Subject: Powered leg support for our home clients

Hello,

We run a mobile rehabilitation service and build and repair our own field equipment. We need a powered lower-body exoskeleton, with a wheeled stand to hang it on. It is for older clients who can walk, but need help to rise, stand and step. We would build five a year, at no more than €15,000 each for parts and labour.

Clients are 1.55 to 1.80 m tall and up to 310 mm wide at waist and hips. They keep their own shoes on. Our therapists ask for these figures at each leg:

- Hip: 28 N m lasting, 54 N m peak, 168°/s, from 20° back to 110° forward.
- Knee: 14 N m lasting, 34 N m peak, 348°/s, from straight to 110° bent.

The client carries the device, so it may weigh 12 kg at most when worn, and 20 kg with the stand. Worn, it must be under 600 mm wide, cables included, for narrow bathroom doors. On its stand it must roll through an 800 mm doorway and fit under a 1.45 m shelf in our vans.

It should run for an hour at an average of 60 W. Our chargers are for 25.9 V lithium packs. A carer must be able to change the battery in the client's home without tools.

Client or carer must be able to cut motor power with one hand. The client must still be able to walk if the power fails. At the powered joints no closing gap may be smaller than 25 mm (ISO 13854), because carers' hands are always near.

Use is indoors and dry. Our workshop must be able to open every joint and replace what has worn.

Regards,
Equipment manager

# The design

**What the torques do to the frame**

The torques become pushes on the leg. A cuff sits 110 mm above the knee, and a stirrup holds the ankle 444 mm below the knee with the bars 15 mm short of their longest. At lasting torque the stirrup's ring takes 14 / 0.444 = 31.5 N. I design the stirrup for 42 N, which also covers the shorter settings. The cuff takes (28 + 31.5 × 0.888) / 0.334 = 168 N when both joints push together. At peak it takes 365 N.

The shortest client is the worst case. With 379 mm from hip to knee and 359 mm from knee to ring, the peaks give 95 N at the ring and 460 N at the cuff. The stirrup's 46 × 3 mm section then sees 95 × 0.063 = 6 N m, or 87 MPa of its 193. That push acts about 70 mm inboard of the hip drive's output arm and 77 mm inboard of the upper bar. So it also twists them, with 460 × 0.07 = 32 and 460 × 0.077 = 35 N m.

**A drive flat enough for the hip**

An ordinary 100 W motor with a three-stage planetary head is about 130 mm long. Two of them beside hips 310 mm wide give 570 mm. Of the 600 allowed, that leaves 15 mm a side for clothes, waist frame and cables, which is too little. I use a frameless motor and a strain wave cup set on the joint's own axis. From inner guard to motor cap this drive is 59.5 mm wide.

The motor gives 0.33 N m and 3,500 rpm. It is wound for 21 V, to which the pack falls near the end of a charge; a 24 V winding would lose about an eighth of full speed there. Its lasting current is therefore 5 × 24 / 21 = 5.7 A. One ratio can't serve both joints: 60 to 1 gives the hip only 15 N m, and 125 to 1 gives the knee only 168°/s. So the hip has 125 to 1 and the knee 60 to 1, in gear sets of one size:

- Hip: 0.33 × 125 × 0.70 = 28.9 N m.
- Knee: 0.33 × 60 × 0.75 = 14.9 N m, at 350°/s.

The peaks need 10.7 and 13.1 A from servo drives that give 15 A, and 6 A lasting. The drives can't be bigger than 48 by 25 mm, as the knee's pocket is only 1 mm wider. Motor, bearings, shaft and cap are then common to all four joints, which serves the price.

A 50 × 66 × 8 crossed roller bearing carries each output. Six M3 screws hold the flexspline on a 19 mm circle. On bare metal they would slip at 34 N m. A friction shim raises this to 6 × 4,000 × 0.5 × 0.0095 = 114 N m.

**Holding the hip drive against the waist**

A soft belt would roll under the hip's reaction, so the waist has a rigid band in two halves, bolted to a back plate. It is open at the front and closed by straps. In the worst case its root carries 54 + (460 − 95) × 0.194 = 125 N m in torsion. I estimate a local stress of 214 MPa at 86 N m, still to be tested. At 125 N m that becomes 311 MPa, beyond the 276 MPa of 6061-T6, so the band is 6 mm 7075-T6 with a yield near 500 MPa. Its bends have a 36 mm inside radius, six thicknesses, because this temper cracks in tight bends. Handbooks ask for about eight, so the radius must grow to 48 mm unless trial bends, at most 31° each, stay free of cracks.

Above each hip drive are two free joints, one for swinging the leg sideways and one for turning it. The cuff's push would turn the leg about the upright joint, 93 mm outboard of the thigh's middle, with 460 × 0.093 = 43 N m. A 5 mm detent pin, 31 mm from that axis, locks the joint while the drives assist. It sees 1.4 kN and is rated for 8.

**Legs that fit 1.55 to 1.80 m**

Hip to knee is about 0.245 of a person's height, and knee to ankle 0.246. That asks for 380 to 441 mm and 381 to 443 mm. Slotted bars clamped by two M6 screws give 379 to 459 mm and 359 to 459 mm. The bars are flat 6 mm 7075 plate. Tubes would need machined ends and a telescoping fit, while plates need only a laser, a drill and a tap.

**Own shoes, so no sole**

A footplate would carry the device's weight to the floor, but it would need shoe sizes and an ankle that bears load. I choose a foam-lined stirrup round the ankle. The weight therefore stays on the client, and nothing senses the ground.

The controller works from pushes instead. A load cell lies under each cuff. A strain gauge sits on an 18 mm neck in the shank's upper bar, where 31.5 N × 0.282 m = 8.9 N m gives about 380 microstrain.

**Ends of travel and carers' fingers**

Hardened pins in the housing meet polyurethane buffers in the output plate exactly at the ends of the range: 25° back and 118° forward at the hip, and 118° at the knee. Solid stops follow 4° later. With a range to 122°, a crash right through a buffer would leave a finger only 20 mm. At straight the knee has no buffer, which would let it yield up to 4° too far, and its pin meets the solid stop at once. At the hip's peak a pin carries 54 / 0.039 = 1.4 kN.

The upper bars begin 90 mm from the joint's axis. The furthest corner of the hip's cover is at 65 mm, which leaves 25.

**Battery, stop and wiring**

Seven cells give 25.9 V × 2.8 Ah = 72 Wh, or 1.2 hours at 60 W. The pack slides into a box tube on the right hip and mates blind with a plug. To change it, the carer pulls off the front plug and draws the pack out by its loop.

The stop button is a pendant on a coiled lead. It has two contacts, and each drops one of two relays in series. The logic stays alive, as the servo drives need it to brake the knees. When the battery itself fails, a bank of supercapacitors on the controller's board feeds the logic. From 21 down to 12 V its 0.42 F give 0.21 × (21² − 12²) = 62 J, or 6 s at 10.4 W.

Harnesses 6 mm thick run outside the legs with loops for slack, and cable ties at the drives take the pull off the plugs.

**A stand that one person can lift**

The stand is 40 mm slotted aluminium profile: 3.06 m at 1.96 kg/m is 6.0 kg. A welded steel frame of 40 × 40 × 2 tube would weigh 2.4 kg/m, and would need a hole for every fixing. The base is a cross, 720 by 640 mm, on four castors with brakes.

**Making five a year**

At this volume no mould or die pays for itself, which decides the processes:

- Plates, cuffs and bands are laser cut, and folded where needed.
- Housings, yokes and output plates are milled, and shafts and pins turned.
- Covers and guards are printed in PA12.
- The profile and the battery tube are sawn.

Many pieces fit both sides, such as the hip bracket, hip housing, leg bars and bearing retainer. Gears, motors, bearings, drives and sensors are bought.

**Building and opening it**

Each drive is stacked from its output plate outward: retainer, bearing, housing, flexspline, circular spline, rotor, and the cap with its stator. Screws and rings hold the stack, so the workshop can go back in. The bearings are also set in retaining compound, and each stator is bonded in its cap. Legs are finished on the bench and pinned to the waist, which already hangs on the stand. The waist straps come last.

**Check against the brief**

- Torque: not shown yet. The sums leave only 3 to 6 percent to spare on lasting torque, with estimated gear efficiency, which is to be tested. If it is lower, the motor must be longer.
- Speed: to be tested, as at 21 V the hip just reaches 168°/s, with nothing left for losses in the wiring. It can't last at full lasting torque, as the two together need about 115 W from a 100 W motor. The buyer has still to be asked whether both are needed at once; if so, the motor must be larger.
- Range: met, 25° back and 118° forward at the hip, 0 to 118° at the knee.
- Height of clients: met only for average proportions, with 1 mm to spare at the thigh's short end. People differ by more, so the shortest clients' thighs must be measured, and the bars made to go shorter if needed.
- Width of clients: met, 350 mm between the screw heads inside the band. The band doesn't adjust, so broader clients can't use it.
- Mass: estimated at 9 kg worn and 16 kg in all; to be weighed, as the pieces may add up to 1 or 2 kg more.
- Worn width: met, about 553 mm over the screws of the ankle pivots, with the stirrups turned inward. The cable loops lie within that.
- Doorway: met when rolled with its narrow side across, under 700 mm with the castors swung out.
- Van shelf: met, about 1.30 m.
- Running time and charger voltage: met with a new 25.9 V pack, at 1.2 hours. Worn to 80 percent of its capacity it lasts only 58 minutes, so it must be replaced before then.
- Battery change without tools: to be tested, as the front plug has only a 2 mm rim to pull on.
- Own shoes: met, nothing lies under the foot.
- Opening and repair: every joint opens with hand tools; freeing the bearings from their compound is to be tested.
- One-handed stop: met with the pendant clipped to the front strap. There is no brake, so a stop under load lets the knees give way, and a carer must stand by. The buyer has still to be asked whether one always can; if not, the knees need brakes. When power drops, the servo drives short the knee motors' windings to brake the client's fall, then open them for walking. How gently this lets a client down has to be tested.
- Walking without power: to be tested. The client turns gears and rotors. If that is too heavy, the drives need a clutch.
- 25 mm gaps: met at the powered joints. Hip and knee end at 118°, with the solid stop at 122°, where 25 mm remain. Missed at the unpowered hip pivots, which still have stop faces that can pinch. Rubber bellows must close these off, with the detent pin's ring left outside. Their shape has to be worked out, as they must follow 110° of sideways swing and 90° of turning.
- Price: not costed yet; parts and labour must be added up against the €15,000 before the first is built. Common drives, parts for either side and no tooling serve it.

Other points stay open. The knee meets its solid stop at straight without a buffer, so the controller slows the drive down before it; the blow at full speed has to be tested. The hips can't turn while the drives assist. At 460 N the cuff's nominal stress is about 150 MPa, and local peaks may come close to its yield of 193, so it needs a load test. The stand is light: a diagonal push of 157 × 0.221 / 1.228 = 28 N at waist height tips it, and less does so towards the front, where the legs hang. A wider base can't cure that in a home, as someone leaning with only 100 N calls for a reach of 100 × 1.228 / 157 = 0.78 m on every side. So the castors have brakes, and a lashing strap must come with the stand. When parked, the stand must have all four castors braked and its top beam strapped to a wall or heavy furniture. Rolling it over door sills has to be tried out, and ballast added low down if it tips.

The model that follows doesn't have the bellows or the lashing strap yet. It can't be released to clients before they are made and all that is still to be tested has passed.

design.py (build123d, millimetres) builds the pieces and their assembly, and ends with product, the parts list, where each made piece names the folder of its shop programs. Part 1 of 5:

FILE: design.py
"""Lower body assistive exoskeleton, hanging on its wheeled stand.

Left and right are the wearer's, who faces -y: the left leg is at +x (side 1), the right leg at -x (side -1).
"""
import math
from contextlib import contextmanager

from build123d import *


# ---------------------------------------------------------------- shop standards
PITCH = {3: 0.5, 4: 0.7, 5: 0.8, 6: 1, 8: 1.25}  # ISO metric coarse
TAP_DRILL = {3: 2.5, 4: 3.3, 5: 4.2, 6: 5, 8: 6.8}
CLEAR = {3: 3.4, 4: 4.5, 5: 5.5, 6: 6.6, 8: 9}  # ISO 273, medium
RUN_OUT = 2  # pitches of thread beyond a screw's tip, and of drilled hole beyond the thread
HEADS = {  # head diameter, head height, key
    "ISO4762": {3: (5.5, 3, 2.5), 5: (8.5, 5, 4), 6: (10, 6, 5), 8: (13, 8, 6)},
    "ISO7380": {3: (5.7, 1.65, 2), 4: (7.6, 2.2, 2.5), 5: (9.5, 2.75, 3), 6: (10.5, 3.3, 4), 8: (14, 4.4, 5)},
    "ISO10642": {3: (6.72, 1.86, 2), 4: (8.96, 2.48, 2.5), 5: (11.2, 3.1, 3)},
}
LEAD_IN = 0.5  # chamfer on bores, spigots and shaft ends
FINE_LEAD_IN = 0.3  # the same on small seats
SLIP = 0.02  # play of a pilot
CLOSE = 0.01  # play of the seats that centre gear and rotor
TIGHT = 0.01  # interference of a small bearing's outer ring
DOWEL_GRIP = 0.02  # by which a dowel's hole is reamed under its size
RUN = 0.04  # play of a pivot or a bonded seat
GRIP = 0.06  # by which a plastic plug or bush is larger than its hole
PLATE = 6  # all bars and flat brackets

# ---------------------------------------------------------------- axes
LEG_Y = -100  # the plane in which the legs hang
ABDUCTION_X, ABDUCTION_Z = 213, 1112
HIP_X, HIP_Z = 186, 1034  # x: the inner face of the output plate
THIGH, SHANK = 444, 335
KNEE_X, KNEE_Z = HIP_X + PLATE, HIP_Z - THIGH
ANKLE_Z = KNEE_Z - SHANK
ADDUCTION, ABDUCTION = 30, 80  # further inward the yoke would strike the hip bracket
ROTATION = 45
FLEXION, EXTENSION = 118, 25  # both joints bend so far, and 4 more to the hard stop, where a finger still has its 25 mm; the hip goes back as far as a person's, the knee only to straight
DORSIFLEXION, PLANTARFLEXION, INVERSION = 25, 30, 35
SHORTEN, LENGTHEN = {"thigh": 65, "shank": 85}, 15  # for wearers of 1.55 to 1.80 m
RATIO = {"hip": 125, "knee": 60}  # gear sets cut to order, in the stock size 17

# ---------------------------------------------------------------- stand: profile 40 x 40, slot 8
BEAM, BEAM_CORNER = 40, 2
SLOT, LIP, GROOVE = 8, 4.5, 12.2
GROOVE_WIDE, GROOVE_WALL = 20, 3.5
VOID, VOID_PITCH = 6, 30  # hollows in the corners
CASTOR_H, CASTOR_WHEEL, CASTOR_WIDE, CASTOR_TREAD, CASTOR_TRAIL = 61, 50, 48, 16, 19
CASTOR_INSET = 25
BASE_L, STAND_LEG_L, POST_L, TOP_BEAM_L = 720, 300, 1160, 575
BASE_TOP = CASTOR_H + BEAM
TOP_BEAM_Z = 1113
BEAM_HOLE = 8.5
POST_SCREW = 70  # up through the base into the post's core
CROSS_ARM, CROSS_WIDE, CROSS_HOLES = 110, 30, (45, 95)  # tie plate under the base
ANGLE_LEG, ANGLE_WIDE, ANGLE_HOLE = 40, 35, BEAM / 2  # behind the post

# ---------------------------------------------------------------- waist
WAIST_Z = 1228  # middle of the back plate
PAD_W, PAD_H, PAD_T, PAD_Z = 140, 122, 30, 1234
PAD_PITCH, PAD_WAVE = 34, 8
PAD_SQUEEZE = 0.5  # its peaks lean on the post
BACK_W, BACK_H = 180, 100
MOUNT_DROP, MOUNT_SPACER, MOUNT_COLLAR = 46, 20, 3  # a slot in the plate's lower edge, behind the pad, hooks over a screw that stays in the post
MOUNT_ROOM, MOUNT_DOOR, MOUNT_KEY = MOUNT_SPACER + 2, 9, 8  # its notches in pad and controller cover, and the hole for its key
BACK_Y = BEAM / 2 + PAD_T + PLATE  # rear face of the back plate
BAND_T, BAND_R = 6, 36
BAND_ROOT_X, BAND_SIDE_X, BAND_END_Y = 62, 184, -151  # BAND_SIDE_X: its outer face
BAND_PLAN = [  # seen from above: an end, the centres of four bends, an end
    (BAND_ROOT_X, BACK_Y + BAND_T / 2, 0), (118, BACK_Y - BAND_R, -BAND_R), (131, 15, -BAND_R), (139, 5, -BAND_R),
    (BAND_SIDE_X - BAND_T - BAND_R, -12, -BAND_R), (BAND_SIDE_X - BAND_T / 2, BAND_END_Y, 0)]
BAND_SEAT = TOP_BEAM_Z + BEAM / 2 - WAIST_Z  # its lowest edge lies on the top beam
BAND_LOWER = [(0, -50), (26, -50), (107, BAND_SEAT), (170, BAND_SEAT), (195, -78)]  # along the strip, height
BAND_UPPER = [(0, 49), (46, 49), (82, 26), (139, -3), (185, -18)]
BAND_END_TOP, BAND_CORNER = -25, 4
BACK_SCREWS = [(x, z) for x in (70, 82) for z in (-33, 32)]  # through the band into the back plate
BAND_CLIP, CLIP_SPACER = (82, -11), 6  # a cable clip's screw goes through the band into the back plate
WEB_W, WEB_T = 38, 1.5  # waist webbing
REAR_BAR_X, REAR_BAR_Z, REAR_BAR, REAR_SLOT = 100, 1238, 5, (5, WEB_W + 4)  # in a wing of the back plate
WING_H, WING_RELIEF = 54, 2.5  # the strap passes between the wing's bar and the band
FRONT_BAR_Z, FRONT_BAR, FRONT_SLOT = 1176, 8, (6, WEB_W + 3)
BRACKET_TONGUE, BRACKET_BOTTOM = 42, -5  # hip bracket, measured from the abduction axis
BRACKET_FRONT, BRACKET_REAR, BRACKET_TOP = -30, 55, 88
BRACKET_SCREWS = [(y, z) for y in (-20, 45) for z in (48, 74)]  # to the band
BLOCK_SCREWS = [(y, z) for y in (-12, 12) for z in (4, 28)]  # to the hip block

# The waist straps as they hang. A fold is: straight run before it, slant of its line, angle, inner radius.
STRAP_RETURN = {"rear": 15, "front": 22}  # the sewn end of each loop
REAR_LOOP = [(STRAP_RETURN["rear"], 0, 90, WEB_T), (REAR_BAR + 1 - 2 * WEB_T, 0, 90, WEB_T)]
STRAP_FOLDS = {
    ("rear", -1): [*REAR_LOOP, (33.5, -55, -115, 10), (20, -33, -76, 14), (63, -5, 96, 14),
                   (10, 14, -46, 14), (24, -37, -40, 20), (34, 0, -102, 14), (13, 27, -3, 20), (25, 0, 91, 2),
                   (91, -47, 27, 40), (46, -3, 14, 40)],
    ("rear", 1): [*REAR_LOOP, (25.5, 46, -115, 10), (7, 39, -46, 14), (24, 53, 115, 14),
                  (10, 53, -84, 14), (9, 55, -51, 20), (84, -31, -67, 25), (23, 23, -86, 18), (15, 47, -102, 18),
                  (36, 0, -123, 2), (41, 34, 51, 40), (15, 52, 23, 40)],
    ("front", -1): [(STRAP_RETURN["front"], 0, 180, BAND_T / 2), (13, -8, -113, 9), (4, -5, -64, 14), (65, -51, 114, 18),
                    (4, -50, 62, 25), (45, 0, 180, 2)],
    ("front", 1): [(STRAP_RETURN["front"], 0, 180, BAND_T / 2), (15, 8, -60, 8), (11, 30, -87, 14), (32, -45, -81, 18),
                   (37, 28, 93, 25), (43, 0, 180, 2)],
}
STRAP_TAIL = {("rear", -1): 61, ("rear", 1): 29, ("front", -1): 35, ("front", 1): 35}
LOCK_FOLD = -3  # the fold of a rear strap that lies round its bar of the ladder lock
LOCK_BAR, LOCK_PITCH = 4, 12  # the lock adjusts at both ends: a front strap draws up from 250 to 50 long, and ties the band's end to the wearer
BUCKLE_AT = (-9, -48, 1046)
CHARGE_PLUG_AT, CHARGE_PLUG_WAY = (-155, 48, 1277), (-1, -0.5, 1.1)  # on the pack's charging lead
SERVICE_PLUG_AT, SERVICE_PLUG_WAY = (-169, -49, 1057), (-0.5, -0.2, -1)  # on a branch of the right harness

# ---------------------------------------------------------------- battery box, on the right hip
TUBE_W, TUBE_H, TUBE_WALL, TUBE_L = 45, 45, 2, 214  # the smallest box that takes pack, dock and switch
TUBE_CORNER = 2.5
TUBE_Y, TUBE_Z, TUBE_RISE = -128, 1185, 3  # the middle of its front end, and its slope; it stands square to the hip bracket
TUBE_SPACER, TUBE_SCREWS, TUBE_ACCESS = 9, (36, 64), 10
TUBE_PLUG_DEEP = 10
ROCKER_Y, ROCKER_CUT, ROCKER_CORNER = 187, (22.2, 28.7), 0.75  # cut-out of a 31 x 25 rocker switch
GROMMET_AT, GROMMET_HOLE, SUPPLY_TIE_X = (194, -13), 12, 16.9
# The pack has 2 x 2 x 2 places of 18.5 x 66: seven cells 18650 and, at the front, its fuse holders. Behind them lie protection board and socket.
PACK_CELLS, PACK_END = 132, 20
PACK, PACK_Y = (38, PACK_CELLS + PACK_END, 39), TUBE_PLUG_DEEP + 0.5  # the front plug keeps it in
PACK_FUSES = {"Main fuse": (-9, 13), "Charge fuse": (-9, 5)}  # x and z on its front face, inside the hollow plug
PACK_LOOP, PACK_LOOP_T, PACK_LOOP_Z = (32, 9, 10), 1, -9  # of webbing, to pull it out by
DOCK_T, DOCK_PLAY, DOCK_SCREWS_Z, DOCK_PILOT, DOCK_SCREW = 8, 0.6, (0, 13), 2.4, 8  # shuts off the switch's end of the tube
DOCK_PLUG, DOCK_PLUG_Z, DOCK_NOSE = (22, 9, 14), -11, (20, 7, 8)  # wide, high, long: the pack mates with it as it is pushed home
DOCK_FLANGE, DOCK_PLUG_HOLES = (36, 9, 2.5), 29
FUSE, FUSE_BLADE, FUSE_PITCH = (10.9, 3.8, 8.8), (2.8, 0.8, 7.5), 8.1  # mini blade fuse, ISO 8820-3
BATTERY_PAD, BATTERY_PAD_Z = (140, 9, 3), 11.5  # foam strips beside the screws' heads and on top, squeezed to 2
SHIELD = (145, 32, 0.5)  # guards the pack from the screws' heads, and on its other side from their access holes

# ---------------------------------------------------------------- controller, behind the back plate
CASE_W, CASE_H, CASE_DEEP, CASE_WALL, CASE_CORNER = 120, 108, 46, 2, 7
CASE_SCREWS = [(x, y) for x in (-53, 53) for y in (-47, 47)]
CASE_BOSS, CASE_FOOT = 10, 4.5
BOARD_T = 1.6
MASTER_W, MASTER_H, MASTER_LIFT = 112, 82, 10
MASTER_SCREWS = [(x, y) for x in (-51, 51) for y in (-36.5, 36.5)]
LEG_SOCKET_Y, BATTERY_SOCKET_X, STOP_SOCKET_AT, BRAKE_SOCKET_AT = -22, 35.6, (-6, 24.5), (-41, 35)
LEG_SOCKET_PEGS = [(side * (MASTER_W / 2 - 4.6), LEG_SOCKET_Y + y) for side in (-1, 1) for y in (-3.85, 3.85)]  # Micro-Fit 3.0
BATTERY_PINS = [(BATTERY_SOCKET_X + side * 3.6, MASTER_H / 2 - 16.4) for side in (-1, 1)]  # XT60
CONNECTORS = {  # socket: width, length, height; then the plug's length outside it
    "leg": (18.7, 10, 7.4, 10), "battery": (15.6, 16.4, 8.2, 12), "stop": (12.4, 7, 5.8, 3), "pair": (7.4, 7, 5.8, 3), "sensor": (8.2, 4, 4.2, 2)}
RESISTOR, RESISTOR_HOLE, RESISTOR_LEGS, RESISTOR_LEG = (16, 21, 5), 5.5, 10.2, 5  # TO-247: width, length, height
RESISTOR_AT = (BRAKE_SOCKET_AT[0] + 3, 20)  # under the board, screwed to the back plate, which takes its heat
RESERVE, RESERVE_AT = (62, 21, 22), (0, -20)  # supercapacitors on the board, which feed the logic when the battery fails
STOP_LEAD_D, STOP_LEAD_AT = 4, (24.5, 30)  # where the stop pendant's lead leaves the cover's side
BAIL, BAIL_GAP, BAIL_LEG = (26, 10, 2), 2.5, 2.5  # on the cover: the pendant is parked here, and worn clipped to the front strap
PENDANT, PENDANT_CLIP, PENDANT_CLIP_Z, PENDANT_ROOT = (32, 26, 65), (18, 1.5, 36), -14, 3

# ---------------------------------------------------------------- free hip joints, measured from the abduction axis
HIP_W = 46  # block and yoke, seen from the front
BLOCK_L, BLOCK_TOP, BLOCK_R = 42, 36, 20
HIP_PIN, HIP_BUSH = 10, (10, 12, 10, 18, 1)  # bush: bore, outside, length, flange, flange thickness
YOKE_L, YOKE_GAP = 60, 44.2
YOKE_SEAT = 21  # the face that the block's two corners stop on
HIP_PIN_HEAD, HIP_PIN_HEAD_T, HIP_PIN_TIP = 21, 2.5, 13
HIP_PIN_RELIEF = (6.2, 2.15)  # diameter, width
PIN_SPANNER, PIN_SPANNER_HOLE = 14, 3
THRUST = (20, 35, 4)  # two needle thrust bearings AXK 2035, each between washers, carry the hip's torque as a couple
THRUST_WASHER, THRUST_SUNK = 1, 3  # the lower one lies in a groove in the housing
SWIVEL_BUSH, SWIVEL_RECESS, SWIVEL_WEB = (20, 22, 3), 35.5, 4  # bush: bore, outside, length
HUB_FLANGE, HUB_FLANGE_T, HUB_PILOT, HUB_PILOT_L = 34.5, 3.5, 6, 4
HUB_SCREWS = [(x, y) for x in (-4.6, 4.6) for y in (-4.6, 4.6)]
HUB_SCREW = 20
GUIDE_PIN, GUIDE_PIN_L, GUIDE_PIN_IN = 4, 12, 7.5  # hardened dowels that end the travel of the free joints
GUIDE_SEAT, GUIDE_SLOT, GUIDE_DEEP, YOKE_GUIDE_R = GUIDE_PIN - DOWEL_GRIP, 4.4, 4, 25
DETENT, DETENT_L, DETENT_HEAD, DETENT_RING = 5, 20, (7, 7), (18, 1.4)  # head: diameter, height; ring: diameter, wire
DETENT_AT, DETENT_HOLE, DETENT_DEEP = (17.5, 25.5), 5.2, 8  # outward and rearward from the axis; its hole in the housing
YOKE_REAR_W = 22  # the rear cheek leaves room for the pin's head

# ---------------------------------------------------------------- the drive of hip and knee
# z runs outward along the joint's axis from the inner face of the output plate
CASE = 72  # housing and cap, front to rear
CASE_R = 2
HOUSING_IN, HOUSING_OUT = 8, 50
HOUSING_FACE = HOUSING_IN + 0.15  # the output bearing's outer ring stands proud of it, so that the retainer clamps the ring
HOUSING_Y = {"hip": (-41, 44), "knee": (-42, 66)}
CORNER_SCREWS = [(x, y) for x in (-28.5, 28.5) for y in (-28.5, 28.5)]  # of the cap, M3
RETAINER_SCREWS = [(side * x, y) for x, y in ((22, 32.5), (8, -37)) for side in (-1, 1)]  # beside the stop pins, and behind the arm
ARM_ACCESS, ARM_ACCESS_D = RETAINER_SCREWS[2:], 7  # the lower two go in through the output plate
CORNER_SCREW = 10
ROLLER = (50, 66, 8)  # crossed roller bearing: bore, outside, width
ROLLER_TOP = HOUSING_IN + ROLLER[2]
ROLLER_RELIEF, WEB_BORE, WEB_IN = 60, 45.5, 19
SPLINE_D, SPLINE_W, SPLINE_CIRCLE, SPLINE_SCREWS = 60, 6.5, 54, 12  # strain wave cup set, size 17
CUP_D, CUP_L, CUP_BOSS, CUP_BOSS_T, CUP_BORE, CUP_CIRCLE, CUP_SCREWS = 43, 21.4, 27.2, 3.6, 11, 19, 6
WAVE_D, WAVE_HUB, WAVE_L, WAVE_BORE, WAVE_SET = 41, 18.8, 11.1, 8, 8.8
OUTPUT_D, OUTPUT_T, RIM_T, RIM_BORE = 86, 5, 3.5, 52  # the rim on its inner face gives the buffers their depth
ARM_W, ARM_L, ARM_PAD, ARM_ROOT = 34, 124, 90, 3.2  # the bar begins at the pad, and so passes housing and cover by a finger's 25 (ISO 13854)
OUTPUT_SHOULDER, OUTPUT_TOP, OUTPUT_CAVITY, OUTPUT_FLOOR, OUTPUT_SEAT = 55, 18.6, 45, 3.5, 4.3
SHIM_T = 0.2  # friction shim under the flexspline: with it the six M3 at 4 kN hold 114 N m, on bare metal only 34
CUP_Z = OUTPUT_SEAT + SHIM_T
RING_GROOVE, RING_SLOT, RING_D, RING_T = 48.2, 1.2, 53, 1.1  # spiral retaining ring for a 50 shaft
BEARING_SHIM = 0.3  # chosen at assembly, so that the retaining ring goes in tight on the inner ring
RING_Z = ROLLER_TOP + BEARING_SHIM + RING_T - RING_SLOT  # where its groove begins
ARM_SCREWS = [(x, y) for x in (-8, 8) for y in (-ARM_PAD - 8, 8 - ARM_L)]
SPLINE_Z = CUP_Z + CUP_L
SPLINE_PILOT, MOTOR_ROOM = 30, 61
RETAINER_T, SEAL_D = 2.5, 60
STOP_PIN, STOP_PIN_L, STOP_PIN_IN = 6, 22, 11  # hardened dowels: 1400 N at the hip's peak torque, 2900 N when the friction shim slips
STOP_PIN_SEAT = STOP_PIN - DOWEL_GRIP
STOP_R, STOP_WAY, STOP_LIP = 39, 7, 2  # the pins run in a way round the output plate, whose round ends are the hard stops; the lip is in degrees
STOP_OVERRUN = 4  # a pin touches its buffer at the end of the range, and its hard stop so many degrees later
STOP_REACH = {"hip": 180 - (FLEXION + EXTENSION) / 2 - STOP_OVERRUN, "knee": 46}  # degrees from the arm to a pin that has met its hard stop
STOP_ANGLES = {  # of the pins, from below towards the rear; the hip's one pin ends its range both ways
    "hip": [EXTENSION + STOP_OVERRUN + STOP_REACH["hip"]],
    "knee": [-STOP_REACH["knee"], FLEXION + STOP_OVERRUN + STOP_REACH["knee"]]}  # at straight it meets its hard stop, without a buffer
BUFFER, BUFFER_SQUEEZE = (12.5, 9, 6), 2.3  # of hard polyurethane: it holds the drive's peak torque, and brakes rotor and limb from full speed
BUFFER_X = (STOP_PIN + BUFFER[0]) / 2 - BUFFER_SQUEEZE  # from a pin on its hard stop to the buffer's middle
BUFFER_TILT, BUFFER_FLOOR = 30, 3  # its pocket leans inward, and lies under the hard stop
BUFFER_POCKET, BUFFER_MOUTH, BUFFER_CORNER = 11.5, 6, 1.5  # wide enough for it to bulge
GUARD_D, GUARD_T, GUARD_WALL, GUARD_CIRCLE = 89, 3, 1.2, 60  # guard and retainer shut the stops in
GUARD_NOTCH, GUARD_PLAY = 41, 0.4
CLAMP_IN, CLAMP_FLANGE, CLAMP_T, CLAMP_BOSS = 1, 26, 2.5, 13
CLAMP_Z, CLAMP_RELIEF, CLAMP_FLOOR = CUP_Z + CUP_BOSS_T, 8.5, 14.5
NOSE_BEARING, NOSE_Z = (6, 10, 3), 16  # MR106
TAIL_BEARING, TAIL_Z = (12, 21, 5), 43.2  # 6801
NOSE_TOP, TAIL_TOP = NOSE_Z + NOSE_BEARING[2], TAIL_Z + TAIL_BEARING[2]
NOSE_JOURNAL, SPINDLE = NOSE_BEARING[0] - CLOSE, TAIL_BEARING[0] - CLOSE
ROTOR_SHIM = 0.5  # chosen at assembly for 0.03 of end play: the gear's thrust meets a solid shoulder either way
SENSE_PIN, SENSE_STUB, SENSE_STUB_L, SENSE_TOP = 4, 3, 8, 42  # brings the output angle through the hollow shaft
MAGNET, MAGNET_POCKET = (3, 2), 3.1
SHAFT_BORE, SHAFT_CAVITY, SHAFT_FLOOR, SHAFT_FLANGE = 4.5, 18, 41, 30
CLIP_GROOVE, CLIP_SLOT, CLIP_T = 7.6, 0.9, 0.8  # DIN 471, 8 x 0.8
FLAT_DEEP, FLAT_W = 0.5, 3.6
MOTOR_D, MOTOR_L, MOTOR_GAP_D, MOTOR_BORE, MOTOR_Z = 50, 11, 35, 26, 36.2
WINDING_D, WINDING_H = 46.8, 3
MOTOR_TOP = MOTOR_Z + MOTOR_L
CAP_T, CAP_ROOM, CAP_FLOOR = 3, 48, 51
CAP_TOP = HOUSING_OUT + CAP_T
SPINDLE_END, SPINDLE_SEAT, SPINDLE_SHOULDER = 42.4, TAIL_TOP + ROTOR_SHIM, 14.5
ENCODER_D, ENCODER_Z, ENCODER_WINDOW = 8, SENSE_TOP + 1, 6.5  # it stands on a ledge, which sets its gap to the magnet
READER_D, READER_T = 34, 1.2
SLIT, SLIT_R, SLIT_END = 6, 27, 31.5  # the leads' way out of the cap; closed with silicone once they are laid, which is not drawn
LEAD_GROOVE, LEAD_GROOVE_DEEP = 5, 1  # takes the encoders' leads over the windings
LEAD_SLOT, LEAD_SLOT_END, LEAD_SLOT_DEEP = 3.2, 20, 2.3  # in the cap's face: the absolute encoder's lead lies in it, bedded in the same silicone
NOTCH, NOTCH_FLOOR = 8, {"hip": 42, "knee": 30}  # and through the housing's wall

# ---------------------------------------------------------------- servo drives and their covers
SERVO_L, SERVO_W, SERVO_PLATE, SERVO_BODY, SERVO_H, SERVO_HOLES = 48, 25, 2, 33, 7, 42
BUS_IN, BUS_OUT, BUS_BRANCH = (-11, -6), (-11, 6), (11, 6)  # its sockets
MOTOR_PORT, FEEDBACK_PORT, ANALOG_PORT = (-2.5, 0), (2.5, 0), (11, -6)
SERVO_PLUGS = {  # width and length of the nose, then of the body, and the body's height; none goes into another's socket
    "Bus plug": ((8, 8), (10, 10, 6)), "Motor plug": ((3.8, 9), (4.8, 12, 4.6)), "Feedback plug": ((2.8, 11), (4.8, 12, 7)),
    "Stacking header": ((6, 4.2), (6.4, 4.4, 10))}
SERVO_SOCKET_DEEP = 3
HIP_SERVO_AT = (6, 28)  # y and z on the housing's front
HIP_COVER_L, HIP_COVER_OUT, HIP_COVER_IN, HIP_COVER_H = 58, 24, 17, 19
HIP_COVER_WALL, HIP_COVER_BEVEL, HIP_COVER_SEAT = 1.5, 7, 15
HIP_COVER_FIN = 3  # fills the corner under the cover, so that the passing arm pushes a finger out of it
POCKET_W, POCKET_Y, POCKET_FLOOR, POCKET_R = 56, (37, 63), 22, 4.5  # in the knee housing
KNEE_SERVO_Y = 50
AMP_W, AMP_H, AMP_DROP, AMP_LIFT = 52, 20, 2, 15  # load cell amplifier
SENSOR_SOCKET_X, SENSOR_MOUTH = 9, 9.2
COMB_W, COMB_FLOOR, COMB_TOP, COMB_LIP = 36, POCKET_FLOOR + SERVO_H, 9, 3
HOOD_T, HOOD_R, HOOD_IN, HOOD_SEAM, HOOD_SCREW_X, HOOD_SCREW_Y = 1.5, 1.5, HOUSING_IN + 1, 0.5, 32, 51
HARNESS_D, SENSOR_LEAD_D, SUPPLY_D = 6, 2.5, 2.8
TIE_W, TIE_T, TIE_HEAD = 2.5, 1, (3.6, 5, 4.7)  # a cable tie drawn tight on a cable behind a wall takes the pull off its plug

# ---------------------------------------------------------------- leg bars, measured from the joint that carries them
BAR_W, BAR_CORNER = 32, 3  # width
UPPER_BARS = {"hip": "Upper bar", "knee": "Gauge bar"}
LENGTH_SCREW = {"thigh": 180, "shank": 190}  # the upper one of two; so low that a bar at its shortest leaves a finger's 25 to the drive
LENGTH_PITCH, UPPER_BAR_END = 35, 10
THIGH_BAR_W, THIGH_BAR_FOOT = 64, 45
THIGH_BAR_SCREWS = [(x, 55) for x in (-24, -8, 8, 24)]
BAR_SLOT, BAR_SLOT_END = 6.4, 10
LENGTH_CLAMP = (16, 51, 4)
WING_SPACER, WING_SCREW = 14, 30
THIGH_CLIP = (-17, 175)  # a cable clip, beside the way of the length clamp
SHANK_HEEL, SHANK_HEEL_H = 22, 14  # the shank bar's foot is wider to the rear
NECK_W, NECK_L, NECK_R, NECK_Y = 18, 22, 10, 162  # of the gauge bar: 380 microstrain at its edges at the knee's rated torque
GAUGE = (17, 20, 2)  # a strain gauge bridge on the neck's inner face reads the knee's push as bending
GAUGE_CLIP, GAUGE_CLIP_D = (9, -131), 2.4  # it grips the gauge's lead

# ---------------------------------------------------------------- thigh cuff, measured from its load cell
CUFF_Y = 110  # above the knee
CELL_L, CELL_W, CELL_T, CELL_ENDS, CELL_MIDDLE = 72, 40, HOUSING_IN, 30, 15
CUFF_T, CUFF_R, CUFF_TILT = 4, 5, 12
CUFF_EAR, CUFF_REAR, CUFF_FRONT, CUFF_TIP = (-15, 62), 34, -90, -92  # its rear end is bent in, and stands as a round ear over the strap
CUFF_PLAN = [(*CUFF_EAR, 0), (-CUFF_T - CUFF_R, CUFF_REAR, -CUFF_R), (-CUFF_T - CUFF_R, -26, -CUFF_R), (-22, -56, -CUFF_R), (-45, -78, -CUFF_R),
             (-64, CUFF_FRONT + CUFF_T / 2 + CUFF_R, -CUFF_R), (CUFF_TIP, CUFF_FRONT, 0)]
CUFF_ROOT_H, CUFF_END_H, CUFF_EAR_H, CUFF_TAPER = 80, 62, 70, (20, 40, 108, 153)
BELT_T = 2  # thigh and ankle webbing, with a loop pile on its outer face
HOOK = (45, 38, 1.5)  # hook tape, sewn to each tail
SEWN, HOOKED = BELT_T + 0.5, BELT_T + HOOK[2]  # from one layer to the next
END_BAR, END_SLOT = 7, 6  # at the ends of cuffs and stirrups
HAIRPIN, CUFF_HAIRPIN_R = END_BAR - 1.7, CUFF_T / 2 + 0.5  # where a strap's fold has its centre, and its radius round a cuff's bar
THIGH_BELT_W, THIGH_BELT_L = 50, 540
THIGH_BELT_LOOP = {1: [(-105, -51, -39), (-96, -20, -49), (-76, 34, -36)], -1: [(-114, -57, -34), (-102, -40, -47), (-68, 0, -45)]}
THIGH_BELT_TURN, THIGH_BELT_END = (-30, 63, -9), {1: (-110, 72), -1: (-132, 18)}
KEEPER_AT = 22  # from the turn behind the cuff

# ---------------------------------------------------------------- ankle, measured from its inversion axis, in the plane of the legs
# Inversion turns at the eye. Flexion turns behind the stirrup, on an axis through the middle of its ring, so that the knee's push can't fold it.
PIVOT_BUSH, PIVOT_SEAT = (12, 14, 7, 20, 1), 14  # a bush in each end of a bore so long
FRICTION_T, FRICTION_H = 0.5, 1  # a steel washer, and the wave washer as fitted
PIVOT_L = PIVOT_SEAT + 2 * PIVOT_BUSH[4] + FRICTION_T + FRICTION_H
PIVOT_PILOT, PIVOT_HEAD, PIVOT_HEAD_T, PIVOT_SCREW = 2, 20, 2, 30  # a sleeve is screwed down in a pilot
PIVOT_THREAD = PIVOT_SCREW - PIVOT_HEAD_T - PIVOT_L
ANKLE_IN, ANKLE_OUT, ANKLE_FRONT, ANKLE_H, ANKLE_LIP = 18, 17, 11, 18, 3  # the block behind the eye
ANKLE_SCREWS = (-4, 14)  # to the shank bar, measured rearward
ANKLE_X = KNEE_X + HOUSING_IN + 2 * PLATE + ANKLE_IN
ANKLE_GUIDE_R = 12.5
EYE_D, EYE_T, EYE_NECK, EYE_FOOT, EYE_RECESS = 34, 20, 16, 21, 21
COLLAR_D, COLLAR_H, COLLAR_CHAMFER, COLLAR_PILOT, COLLAR_PILOT_L, COLLAR_SEAT = 26, 20, 2, 12, 2, 2.5
SWIVEL_SCREW, SWIVEL_WASHER = 35, 1.5  # clamps the stirrup forward on the stand, and inward when it is worn
SWIVEL_Y = -ANKLE_FRONT - PIVOT_BUSH[4] - EYE_T / 2
SWIVEL_Z = -EYE_FOOT - COLLAR_H
# The hanger and the stirrup are measured from the underside of the collar.
HANGER_W, HANGER_FRONT, HANGER_BACK, HANGER_H = 32, -12, 9, 26
HANGER_POCKET, HANGER_FLOOR, HANGER_CORNER, HANGER_ACCESS = 23, 4, 3.5, 14
STIRRUP_HUB_D, STIRRUP_HUB_T = 36, 12
TONGUE_W, TONGUE_WAIST, TONGUE_ROOT, TONGUE_Y = 20, 40, 8.5, HANGER_BACK + STIRRUP_HUB_T + PIVOT_BUSH[4]
STIRRUP_T, STIRRUP_H, STIRRUP_DROP, STIRRUP_SCREWS = 3, 46, 68, (-12, 12)
STIRRUP_REAR, STIRRUP_FRONT = (34, HANGER_BACK - STIRRUP_T / 2), (18, -109 - STIRRUP_T / 2)
STIRRUP_PLAN = [(*STIRRUP_REAR, 0), (-6, -24, 30), (-11, -56, 48), (-23, -77, 32), (*STIRRUP_FRONT, 0)]
LINING_T = 15
ANKLE_BELT_W, ANKLE_BELT_L = 38, 335
ANKLE_HOOK = 228  # from the rear slot to the hook tape's far end: it lies wholly on the pile for ankles 65 to 100 across
ANKLE_BELT_LOOP = {  # from the rear slot to the front one
    1: [(42, -2, -10), (28, -15, -26), (30, -52, -22), (23, -102, -6)],
    -1: [(41, 18, 8), (67, 16, -16), (75, -10, -24), (23, -102, -6)]}
ANKLE_BELT_END = {1: (82, -4), -1: (96, -28)}  # where its tail points
TAB_W, TAB_L, TAB_FOLD = ANKLE_BELT_W, 60, (24, 0, 10, 6)  # it is sewn on as far as its fold


# ================================================================ features that many pieces share
UP = (Align.CENTER, Align.CENTER, Align.MIN)
DOWN = (Align.CENTER, Align.CENTER, Align.MAX)
FLIP = Rot(180, 0, 0)
X, Y, Z = Vector(1, 0, 0), Vector(0, 1, 0), Vector(0, 0, 1)


def sin(degrees):
    return math.sin(math.radians(degrees))


def cos(degrees):
    return math.cos(math.radians(degrees))


def at(origin, z, x=None):
    """A place given by its origin, its z and, where it matters, its x."""
    return Location(Plane(origin=origin, x_dir=x, z_dir=z))


def on(frame, points):
    """Places on the face z = 0 of a frame."""
    return [frame * Pos(x, y) for x, y in points]


def under(frame, points):
    """The same places, for what comes from below."""
    return [place * FLIP for place in on(frame, points)]


def circle_of(diameter, count, first=0):
    return [(diameter / 2 * cos(first + 360 * n / count), diameter / 2 * sin(first + 360 * n / count)) for n in range(count)]


def drill(places, d, depth):
    with Locations(*places):
        Cylinder(d / 2, depth, align=DOWN, mode=Mode.SUBTRACT)


def tap_depths(m, engaged):
    """Depth of the thread and of the drilled hole for a screw that goes in so far."""
    return engaged + RUN_OUT * PITCH[m], engaged + 2 * RUN_OUT * PITCH[m]


def tap(places, m, engaged):
    thread, drilled = tap_depths(m, engaged)
    drill(places, m, thread)
    drill(places, TAP_DRILL[m], drilled)


def sink(places, d, mouth):
    with Locations(*places):
        Cone(d / 2, mouth / 2, (mouth - d) / 2, align=DOWN, mode=Mode.SUBTRACT)


def ream(places, d, depth, lead_in=FINE_LEAD_IN):
    drill(places, d, depth)
    sink(places, d, d + 2 * lead_in)


def countersink(places, m, depth):
    drill(places, CLEAR[m], depth)
    sink(places, CLEAR[m], HEADS["ISO10642"][m][0])


def chamfered(corners):
    """A turned outline of (diameter, z) corners; a third number chamfers that corner."""
    points = []
    for n, (d, z, *size) in enumerate(corners):
        for other in (corners[n - 1], corners[(n + 1) % len(corners)]) if size else ():
            way = Vector((other[0] - d) / 2, other[1] - z).normalized() * size[0]
            points.append((d + 2 * way.X, z + way.Y))
        if not size:
            points.append((d, z))
    return points


def turn(corners, mode=Mode.ADD):
    with BuildSketch(Plane.XZ) as half:
        Polygon(*[(d / 2, z) for d, z in chamfered(corners)], align=None)
    revolve(half.sketch, Axis.Z, mode=mode)


def ring(bore, outside, z0, z1):
    turn([(bore, z0), (outside, z0), (outside, z1), (bore, z1)])


def guide_slot(radius, start, end):
    """The curved slot in which a guide pin runs from one angle to the other."""
    slack = math.degrees((GUIDE_SLOT - GUIDE_PIN) / 2 / radius)
    with BuildSketch() as slot:
        with BuildLine() as path:
            CenterArc((0, 0), radius, start + slack, end - start - 2 * slack)
        SlotArc(path.line.edge(), GUIDE_SLOT)
    return slot.sketch


# ---------------------------------------------------------------- strips that are cut flat and then folded
def k_factor(t, r):
    return 0.38 if r <= t else 0.43 if r <= 3 * t else 0.5


def allowance(t, fold):
    _, _, angle, r = fold
    return math.radians(abs(angle)) * (r + k_factor(t, r) * t)


def fold_centre(t, fold):
    return Vector(0, 0, t + fold[3] if fold[2] > 0 else -fold[3])


def through_fold(t, fold, part=1):
    """How the strip's underside has moved and turned, a part of the way through a fold."""
    _, slant, angle, _ = fold
    line, centre = Vector(sin(slant), cos(slant)), fold_centre(t, fold)
    drift = line * (allowance(t, fold) * part * sin(slant) / cos(slant))
    return Pos(centre) * Location((0, 0, 0), -line, angle * part) * Pos(drift - centre)


def fold_zones(t, folds):
    """For each fold: where it starts and ends along the flat strip, and the place at which it starts."""
    zones, end, frame = [], 0, Location()
    for fold in folds:
        start, frame = end + fold[0], frame * Pos(fold[0], 0, 0)
        end = start + allowance(t, fold) / cos(fold[1])
        zones.append((start, end, frame))
        frame *= through_fold(t, fold)
    return zones


def flat_length(t, folds, tail):
    return fold_zones(t, folds)[-1][1] + tail


def fold_up(blank, t, folds):
    """Adds a blank that runs along x, folded. Its first flat stays where it is."""
    box = blank.bounding_box()

    def across(x, slant):
        return [Vector(x + y * sin(slant) / cos(slant), y) for y in (box.min.Y - 1, box.max.Y + 1)]

    def add_flat(first, last, place):
        if max((b - a).X for a, b in zip(first, last)) > 0.01:
            with BuildSketch() as flat:
                add(blank)
                Polygon(*[(p.X, p.Y) for p in (first[0], last[0], last[1], first[1])], align=None, mode=Mode.INTERSECT)
            extrude(place * flat.sketch, t)

    def edges_at(x, slant):
        ends = [Vector(v) for v in blank.intersect(Edge.make_line(*across(x, slant))).vertices()]
        return [pick(ends, key=lambda p: p.Y) - Vector(x, 0) for pick in (min, max)]

    def section(a, b):
        return Face(Wire.make_polygon([a, b, b + Vector(0, 0, t), a + Vector(0, 0, t)]))

    line, place = across(0, 0), Location()
    for fold, (start, end, frame) in zip(folds, fold_zones(t, folds)):
        _, slant, angle, _ = fold
        add_flat(line, across(start, slant), place)
        first, last = edges_at(start + 0.0001, slant), edges_at(end - 0.0001, slant)
        if slant == 0 and all((a - b).length < 0.001 for a, b in zip(first, last)):
            axis = Axis(fold_centre(t, fold), (0, -angle, 0))
            revolve(frame * section(*first), axis.located(frame), abs(angle))
        else:
            steps = 2 + abs(round(angle / 15))
            loft([frame * through_fold(t, fold, n / steps) * section(*[a + (b - a) * (n / steps) for a, b in zip(first, last)])
                  for n in range(steps + 1)])
        line, place = across(end, slant), frame * through_fold(t, fold) * Pos(-end, 0, 0)
    add_flat(line, across(box.max.X, 0), place)


def wrap(t, plan):
    """An upright strip led round circles (x, y, inner radius; + turns left). It ends where it touches the first and the last.
    Gives the place of its first flat, its folds and its whole flat length."""
    radii = [math.copysign(abs(r) + t / 2, r) if r else 0 for _, _, r in plan]
    runs, headings = [], []
    for (x0, y0, _), (x1, y1, _), r0, r1 in zip(plan, plan[1:], radii, radii[1:]):
        runs.append(math.sqrt((x1 - x0) ** 2 + (y1 - y0) ** 2 - (r1 - r0) ** 2))
        headings.append(math.degrees(math.atan2(y1 - y0, x1 - x0) - math.atan2(r1 - r0, runs[-1])))
    folds = [(run, 0, -((after - before) % math.copysign(360, r)), abs(r))
             for run, before, after, (_, _, r) in zip(runs, headings, headings[1:], plan[1:])]
    start = Pos(*plan[0][:2]) * Rot(0, 0, headings[0]) * Pos(0, -radii[0]) * Rot(90, 0, 0) * Pos(0, 0, -t / 2)
    return start, folds, flat_length(t, folds, runs[-1])


def back_along(plan, apart):
    """The circles of a second layer that runs back along a strip, on its left."""
    return [(x, y, apart - r) for x, y, r in reversed(plan)]


def strip(length, width):
    with BuildSketch() as blank:
        Rectangle(length, width, align=(Align.MIN, Align.CENTER))
    return blank.sketch


def folded(blank, t, folds):
    with BuildPart() as piece:
        fold_up(blank, t, folds)
    return piece.part


def other_hand(part):
    with BuildPart() as piece:
        mirror(part, Plane.XZ)
    return piece.part


# ================================================================ stand
def beam_section():
    half, floor = BEAM / 2, BEAM / 2 - GROOVE
    wall = half - LIP - GROOVE_WALL
    flank = [(SLOT / 2, half), (SLOT / 2, half - LIP), (GROOVE_WIDE / 2, half - LIP), (GROOVE_WIDE / 2, wall),
             (GROOVE_WIDE / 2 - wall + floor, floor)]
    with BuildSketch() as section:
        RectangleRounded(BEAM, BEAM, BEAM_CORNER)
        with PolarLocations(0, 4):
            Polygon(*flank, *[(-x, y) for x, y in reversed(flank)], align=None, mode=Mode.SUBTRACT)
        Circle(TAP_DRILL[8] / 2, mode=Mode.SUBTRACT)
        with GridLocations(VOID_PITCH, VOID_PITCH, 2, 2):
            Rectangle(VOID, VOID, mode=Mode.SUBTRACT)
    return section.sketch


def make_post():
    with BuildPart() as post:
        extrude(beam_section(), POST_L)
        drill([FLIP], 8, tap_depths(8, POST_SCREW - PLATE - BEAM)[0])  # M8 in the core
    return post.part


BEAM_SEAT = at((0, BEAM / 2, 0), (0, 1, 0))


def cross_beam(length):
    with BuildPart() as beam:
        extrude(beam_section(), length / 2, both=True)
        drill([BEAM_SEAT], BEAM_HOLE, BEAM)  # for the screw into the post
    return beam.part


def make_base_beam():
    return cross_beam(BASE_L)


def make_top_beam():
    return cross_beam(TOP_BEAM_L)


def make_stand_leg():
    with BuildPart() as leg:
        extrude(beam_section(), STAND_LEG_L)
    return leg.part


TIE_SCREWS = [point for r in CROSS_HOLES for point in circle_of(2 * r, 4)]


def make_tie_plate():
    with BuildPart() as plate:
        with BuildSketch() as cross:
            Rectangle(2 * CROSS_ARM, CROSS_WIDE)
            Rectangle(CROSS_WIDE, 2 * CROSS_ARM)
            fillet(cross.vertices(), 4)
        extrude(amount=PLATE)
        drill(on(Pos(0, 0, PLATE), [(0, 0), *TIE_SCREWS]), CLEAR[8], PLATE)
    return plate.part


ANGLE_SEATS = [at((ANGLE_HOLE, PLATE, 0), (0, 1, 0), (1, 0, 0)), at((PLATE, ANGLE_HOLE, 0), (1, 0, 0), (0, 1, 0))]


def make_angle_bracket():
    with BuildPart() as bracket:
        with BuildSketch():
            Rectangle(ANGLE_LEG, PLATE, align=Align.MIN)
            Rectangle(PLATE, ANGLE_LEG, align=Align.MIN)
        extrude(amount=ANGLE_WIDE / 2, both=True)
        drill(ANGLE_SEATS, CLEAR[8], PLATE)
    return bracket.part


# ================================================================ waist
BAND_SCREWS = [(side * x, z) for side in (-1, 1) for x, z in BACK_SCREWS]
BAND_CLIPS = [(side * BAND_CLIP[0], BAND_CLIP[1]) for side in (-1, 1)]
CONTROLLER_SCREWS = [*CASE_SCREWS, *MASTER_SCREWS, RESISTOR_AT]
WING_X, WING_Z = REAR_BAR_X + REAR_BAR / 2, REAR_BAR_Z - WAIST_Z
WING_SLOT_X = REAR_BAR_X - (REAR_BAR + REAR_SLOT[0]) / 2


def back_plate_blank():
    edge = [(BACK_W / 2, BACK_H / 2), (PAD_W / 2, BACK_H / 2), (CASE_W / 2, CASE_H / 2), (0, CASE_H / 2)]
    with BuildSketch() as blank:
        Polygon((0, 0), (BACK_W / 2, 0), *edge, align=None)
        mirror(about=Plane.YZ)
        mirror(about=Plane.XZ)
        with Locations((0, WING_Z)):
            Rectangle(2 * WING_X, WING_H)
        with Locations((0, -CASE_H / 2)):  # the slot for the stand's screw, and its lead-in
            SlotCenterToCenter(CASE_H - 2 * MOUNT_DROP, CLEAR[8], rotation=90, mode=Mode.SUBTRACT)
            RegularPolygon(CLEAR[8] - 2, 4, mode=Mode.SUBTRACT)
        fillet(blank.vertices().filter_by(lambda v: abs(v.X) > CLEAR[8] / 2 + 1), BAR_CORNER)
        with Locations((-WING_SLOT_X, WING_Z), (WING_SLOT_X, WING_Z)):
            RectangleRounded(*REAR_SLOT, 1.5, mode=Mode.SUBTRACT)
    return blank.sketch


def make_back_plate():
    with BuildPart() as plate:
        extrude(back_plate_blank(), PLATE)
        for side in (-1, 1):
            with Locations((side * (WING_SLOT_X + REAR_BAR), WING_Z, PLATE)):
                Box(2 * REAR_BAR, 2 * WING_H, WING_RELIEF, align=DOWN, mode=Mode.SUBTRACT)
        drill(on(Pos(0, 0, PLATE), BAND_SCREWS), 5, PLATE)
        drill(on(Pos(0, 0, PLATE), BAND_CLIPS), 4, PLATE)
        drill(on(Pos(0, 0, PLATE), CONTROLLER_SCREWS), 3, PLATE)
    return plate.part


BAND_START, BAND_FOLDS, BAND_L = wrap(BAND_T, BAND_PLAN)


def band_blank():
    with BuildSketch() as blank:
        Polygon(*BAND_LOWER, (BAND_L, BAND_LOWER[-1][1]), (BAND_L, BAND_END_TOP), *reversed(BAND_UPPER), align=None)
        fillet(blank.vertices(), BAND_CORNER)
        with Locations(*[(x - BAND_ROOT_X, z) for x, z in (*BACK_SCREWS, BAND_CLIP)],
                       *[(BAND_L + BAND_END_Y - LEG_Y - y, ABDUCTION_Z + z - WAIST_Z) for y, z in BRACKET_SCREWS]):
            Circle(CLEAR[5] / 2, mode=Mode.SUBTRACT)
        with Locations((BAND_L - FRONT_BAR - FRONT_SLOT[0] / 2, FRONT_BAR_Z - WAIST_Z)):
            RectangleRounded(*FRONT_SLOT, 1.5, mode=Mode.SUBTRACT)
    return blank.sketch


def make_left_waist_band():
    return folded(band_blank(), BAND_T, BAND_FOLDS)


def make_right_waist_band():
    return other_hand(make_left_waist_band())


def waist_strap_blank(end, side):
    return strip(flat_length(WEB_T, STRAP_FOLDS[end, side], STRAP_TAIL[end, side]), WEB_W)


def waist_strap(end, side):
    return folded(waist_strap_blank(end, side), WEB_T, STRAP_FOLDS[end, side])


def make_left_rear_strap():
    return waist_strap("rear", 1)


def make_right_rear_strap():
    return waist_strap("rear", -1)


def make_left_front_strap():
    return waist_strap("front", 1)


def make_right_front_strap():
    return waist_strap("front", -1)


BATTERY_SCREWS = [(TUBE_Y - LEG_Y + y * cos(TUBE_RISE), TUBE_Z - ABDUCTION_Z + y * sin(TUBE_RISE)) for y in TUBE_SCREWS]


def make_hip_bracket():
    half = BRACKET_TONGUE / 2
    with BuildPart() as bracket:
        with BuildSketch() as outline:
            Polygon((-half, BRACKET_BOTTOM), (half, BRACKET_BOTTOM), (half, BLOCK_TOP), (BRACKET_REAR, BLOCK_TOP),
                    (BRACKET_REAR, BRACKET_TOP), (BRACKET_FRONT, BRACKET_TOP), (BRACKET_FRONT, BLOCK_TOP), (-half, BLOCK_TOP), align=None)
            fillet(outline.vertices(), BAR_CORNER)
        extrude(amount=PLATE)
        drill(on(Pos(0, 0, PLATE), BLOCK_SCREWS), CLEAR[6], PLATE)
        drill(on(Pos(0, 0, PLATE), BRACKET_SCREWS + BATTERY_SCREWS), 5, PLATE)
    return bracket.part


TUBE_INNER, TUBE_OUTER = at((TUBE_W / 2, 0, 0), (1, 0, 0), (0, 1, 0)), at((-TUBE_W / 2, 0, 0), (-1, 0, 0), (0, 1, 0))
TUBE_SCREW_HOLES = [(y, 0) for y in TUBE_SCREWS]
DOCK_Y = PACK_Y + PACK[1]
DOCK_SEATS = on(TUBE_OUTER, [(DOCK_Y + DOCK_T / 2, -z) for z in DOCK_SCREWS_Z])
DOCK_PORT = at((0, DOCK_Y, DOCK_PLUG_Z), Y, X)  # where pack and plug meet
DOCK_PLUG_SCREWS = circle_of(DOCK_PLUG_HOLES, 2)


def make_battery_tube():
    with BuildPart() as tube:
        with BuildSketch(Plane.XZ):
            RectangleRounded(TUBE_W, TUBE_H, TUBE_CORNER)
            RectangleRounded(TUBE_W - 2 * TUBE_WALL, TUBE_H - 2 * TUBE_WALL, TUBE_CORNER - TUBE_WALL, mode=Mode.SUBTRACT)
        extrude(amount=-TUBE_L)
        with BuildSketch(Plane.XY.offset(TUBE_H / 2)):
            with Locations((0, ROCKER_Y)):
                RectangleRounded(*ROCKER_CUT, ROCKER_CORNER)
        extrude(amount=-TUBE_WALL, mode=Mode.SUBTRACT)
        drill(on(TUBE_INNER, TUBE_SCREW_HOLES), CLEAR[5], TUBE_WALL)
        drill(on(TUBE_OUTER, TUBE_SCREW_HOLES), TUBE_ACCESS, TUBE_WALL)  # the screws and their key go in here
        drill(on(TUBE_INNER, [GROMMET_AT]), GROMMET_HOLE, TUBE_WALL)
        drill(DOCK_SEATS, CLEAR[3], TUBE_WALL)
    return tube.part

def make_battery_dock():
    """Like the pack, it lies against the tube's floor and outer wall. Its screws form their own threads."""
    with BuildPart() as dock:
        with BuildSketch(Plane.XZ.offset(-DOCK_Y)):
            with Locations((-DOCK_PLAY / 2, -DOCK_PLAY / 2)):
                RectangleRounded(TUBE_W - 2 * TUBE_WALL - DOCK_PLAY, TUBE_H - 2 * TUBE_WALL - DOCK_PLAY, 2)
            with Locations((0, DOCK_PLUG_Z)):
                Rectangle(DOCK_PLUG[0] + DOCK_PLAY, DOCK_PLUG[1] + DOCK_PLAY, mode=Mode.SUBTRACT)
        extrude(amount=-DOCK_T)
        drill(on(DOCK_PORT * Pos(0, 0, DOCK_T), DOCK_PLUG_SCREWS), DOCK_PILOT, DOCK_SCREW - DOCK_FLANGE[2] + 1)  # blind towards the pack
        drill(DOCK_SEATS, DOCK_PILOT, DOCK_SCREW + 2)
    return dock.part


def make_battery_shield():
    with BuildPart() as shield:
        with BuildSketch():
            RectangleRounded(*SHIELD[:2], BAR_CORNER)
        extrude(amount=SHIELD[2])
    return shield.part


PORTS = [  # the mouths of the master board's sockets; the plugs come from +x
    ("leg", Pos(-MASTER_W / 2, LEG_SOCKET_Y) * Rot(0, 0, 180)), ("leg", Pos(MASTER_W / 2, LEG_SOCKET_Y)),
    ("battery", Pos(BATTERY_SOCKET_X, MASTER_H / 2) * Rot(0, 0, 90))]


def make_controller_cover():
    with BuildPart() as cover:
        with BuildSketch():
            RectangleRounded(CASE_W, CASE_H, CASE_CORNER)
        extrude(amount=CASE_DEEP)
        fillet(cover.edges().group_by(Axis.Z)[-1], CASE_WALL)
        with BuildSketch():
            RectangleRounded(CASE_W - 2 * CASE_WALL, CASE_H - 2 * CASE_WALL, CASE_CORNER - CASE_WALL)
            with Locations(*CASE_SCREWS):
                Circle(CASE_BOSS / 2 + 0.2, mode=Mode.SUBTRACT)
        extrude(amount=CASE_DEEP - CASE_WALL, mode=Mode.SUBTRACT)
        drill(on(Pos(0, 0, CASE_DEEP), CASE_SCREWS), 6.5, CASE_DEEP - CASE_FOOT)
        drill(on(Pos(0, 0, CASE_FOOT), CASE_SCREWS), CLEAR[3], CASE_FOOT)
        for kind, port in PORTS:  # doors for the plugs
            wide, _, high, long = CONNECTORS[kind]
            with Locations(port):
                Box(2 * long, wide + 2, MASTER_LIFT + BOARD_T + high + 1, align=(Align.MIN, Align.CENTER, Align.MIN), mode=Mode.SUBTRACT)
        with BuildSketch(Plane.YZ.offset(-CASE_W / 2)):  # the pendant's lead
            with Locations((STOP_LEAD_AT[0], 0)):
                SlotCenterToCenter(2 * STOP_LEAD_AT[1], STOP_LEAD_D + 0.4, rotation=90)
        extrude(amount=CASE_WALL, mode=Mode.SUBTRACT)
        with Locations((0, -CASE_H / 2)):  # the stand's screw comes in here, under the board
            Box(MOUNT_ROOM, 2 * CASE_WALL, MOUNT_DOOR, align=UP, mode=Mode.SUBTRACT)
        drill([Pos(0, -MOUNT_DROP, CASE_DEEP)], MOUNT_KEY, CASE_WALL)
        with Locations((0, 0, CASE_DEEP)):
            Box(*BAIL[:2], BAIL_GAP + BAIL[2], align=UP)
            Box(BAIL[0] - 2 * BAIL_LEG, BAIL[1], BAIL_GAP, align=UP, mode=Mode.SUBTRACT)
        with BuildSketch(Plane.XY.offset(CASE_DEEP)):  # vents
            with GridLocations(8, 44, 9, 2):
                SlotOverall(24, 3, rotation=90)
        extrude(amount=-CASE_WALL, mode=Mode.SUBTRACT)
    return cover.part


def make_master_board():
    with BuildPart() as board:
        with BuildSketch():
            RectangleRounded(MASTER_W, MASTER_H, 2)
        extrude(amount=BOARD_T)
        drill(on(Pos(0, 0, BOARD_T), MASTER_SCREWS), 3.2, BOARD_T)
        drill(on(Pos(0, 0, BOARD_T), LEG_SOCKET_PEGS), 3, BOARD_T)
        drill(on(Pos(0, 0, BOARD_T), BATTERY_PINS), 2.7, BOARD_T)
    return board.part


# ================================================================ free hip joints
HIP_SCREW_IN = 16 - PLATE
BLOCK_SEATS = [at((-HIP_W / 2, y, z), (-1, 0, 0)) for y, z in BLOCK_SCREWS]


def make_hip_block():
    half = HIP_W / 2
    inner_stop = (-half, (half * sin(ADDUCTION) - YOKE_SEAT) / cos(ADDUCTION))
    outer_stop = (half, (half * sin(ABDUCTION) - YOKE_SEAT) / cos(ABDUCTION))

    def tangent(point, side):
        angle = math.degrees(math.atan2(point[1], point[0]) + side * math.acos(BLOCK_R / math.hypot(*point)))
        return BLOCK_R * cos(angle), BLOCK_R * sin(angle)

    with BuildPart() as block:
        with BuildSketch(Plane.XZ) as outline:
            with BuildLine():
                Polyline(tangent(outer_stop, -1), outer_stop, (half, BLOCK_TOP), (-half, BLOCK_TOP), inner_stop, tangent(inner_stop, 1))
                RadiusArc(tangent(outer_stop, -1), tangent(inner_stop, 1), BLOCK_R)
            make_face()
            fillet(outline.vertices().group_by(Axis.Y)[-1], 2)
        extrude(amount=BLOCK_L / 2, both=True)
        ream([at((0, side * BLOCK_L / 2, 0), (0, side, 0)) for side in (-1, 1)], HIP_BUSH[1], BLOCK_L, LEAD_IN)
        tap(BLOCK_SEATS, 6, HIP_SCREW_IN)
    return block.part


HOUSING_TOP = HIP_Z + HOUSING_Y["hip"][1] - ABDUCTION_Z
YOKE_BOTTOM = HOUSING_TOP + THRUST[2] - THRUST_SUNK
SWIVEL_FLOOR = -YOKE_BOTTOM - SWIVEL_WEB
YOKE_DETENTS = {side: Pos(side * DETENT_AT[0], DETENT_AT[1], -YOKE_SEAT) for side in (1, -1)}  # one for each hip


def yoke_slot():
    return Pos(0, 0, YOKE_BOTTOM) * guide_slot(YOKE_GUIDE_R, -90 - ROTATION, -90 + ROTATION)


def make_hip_yoke():
    with BuildPart() as yoke:
        with BuildSketch(Plane.XZ):
            Circle(HIP_W / 2)
            Rectangle(HIP_W, -YOKE_BOTTOM, align=(Align.CENTER, Align.MAX))
        extrude(amount=YOKE_L / 2, both=True)
        with Locations((0, 0, -YOKE_SEAT)):
            Box(HIP_W, YOKE_GAP, YOKE_SEAT + HIP_W / 2, align=UP, mode=Mode.SUBTRACT)
        with Locations(*[(side * (YOKE_REAR_W + HIP_W) / 2, YOKE_L / 2, -YOKE_SEAT) for side in (-1, 1)]):
            Box(HIP_W, YOKE_L, YOKE_SEAT + HIP_W / 2, align=UP, mode=Mode.SUBTRACT)
        ream(YOKE_DETENTS.values(), DETENT, -YOKE_SEAT - YOKE_BOTTOM, LEAD_IN)
        ream([at((0, side * YOKE_L / 2, 0), (0, side, 0)) for side in (-1, 1)], HIP_PIN, YOKE_L, LEAD_IN)
        drill([Pos(0, 0, -YOKE_SEAT)], SWIVEL_RECESS, SWIVEL_FLOOR - YOKE_SEAT)
        ream([Pos(0, 0, -SWIVEL_FLOOR)], SWIVEL_BUSH[1], SWIVEL_WEB, LEAD_IN)
        extrude(yoke_slot(), GUIDE_DEEP, mode=Mode.SUBTRACT)
    return yoke.part


HIP_PIN_SHANK = YOKE_L - 0.5
HIP_PIN_OUTLINE = [
    (0, HIP_PIN_HEAD_T), (HIP_PIN_HEAD, HIP_PIN_HEAD_T, LEAD_IN), (HIP_PIN_HEAD, 0), (HIP_PIN - RUN, 0),
    (HIP_PIN - RUN, -HIP_PIN_SHANK, LEAD_IN), (HIP_PIN_RELIEF[0], -HIP_PIN_SHANK), (HIP_PIN_RELIEF[0], -HIP_PIN_SHANK - HIP_PIN_RELIEF[1]),
    (8, -HIP_PIN_SHANK - HIP_PIN_RELIEF[1]), (8, -YOKE_L - HIP_PIN_TIP, 0.8), (0, -YOKE_L - HIP_PIN_TIP)]
PIN_SPANNER_HOLES = circle_of(PIN_SPANNER, 2)


def make_hip_pin():
    with BuildPart() as pin:
        turn(HIP_PIN_OUTLINE)  # M8 at its tip
        drill(on(Pos(0, 0, HIP_PIN_HEAD_T), PIN_SPANNER_HOLES), PIN_SPANNER_HOLE, HIP_PIN_HEAD_T)
    return pin.part


HUB_NECK = THRUST[2] - SWIVEL_FLOOR - HOUSING_TOP  # faced to the measured stack, less 0.02, which preloads both thrust bearings
HUB_H = HUB_NECK + HUB_FLANGE_T
HUB_OUTLINE = [
    (0, HUB_H), (HUB_FLANGE, HUB_H, LEAD_IN), (HUB_FLANGE, HUB_NECK), (SWIVEL_BUSH[0] - RUN, HUB_NECK), (SWIVEL_BUSH[0] - RUN, 0, LEAD_IN),
    (HUB_PILOT - SLIP, 0), (HUB_PILOT - SLIP, -HUB_PILOT_L, LEAD_IN), (0, -HUB_PILOT_L)]


def make_swivel_hub():
    with BuildPart() as hub:
        turn(HUB_OUTLINE)
        countersink(on(Pos(0, 0, HUB_H), HUB_SCREWS), 4, HUB_H)
    return hub.part


# ================================================================ the drive of hip and knee
SPLINE_HOLES, CUP_HOLES = circle_of(SPLINE_CIRCLE, SPLINE_SCREWS), circle_of(CUP_CIRCLE, CUP_SCREWS)
SPLINE_SEAT = SPLINE_D + CLOSE
GUARD_SCREWS = circle_of(GUARD_CIRCLE, 3, 90)
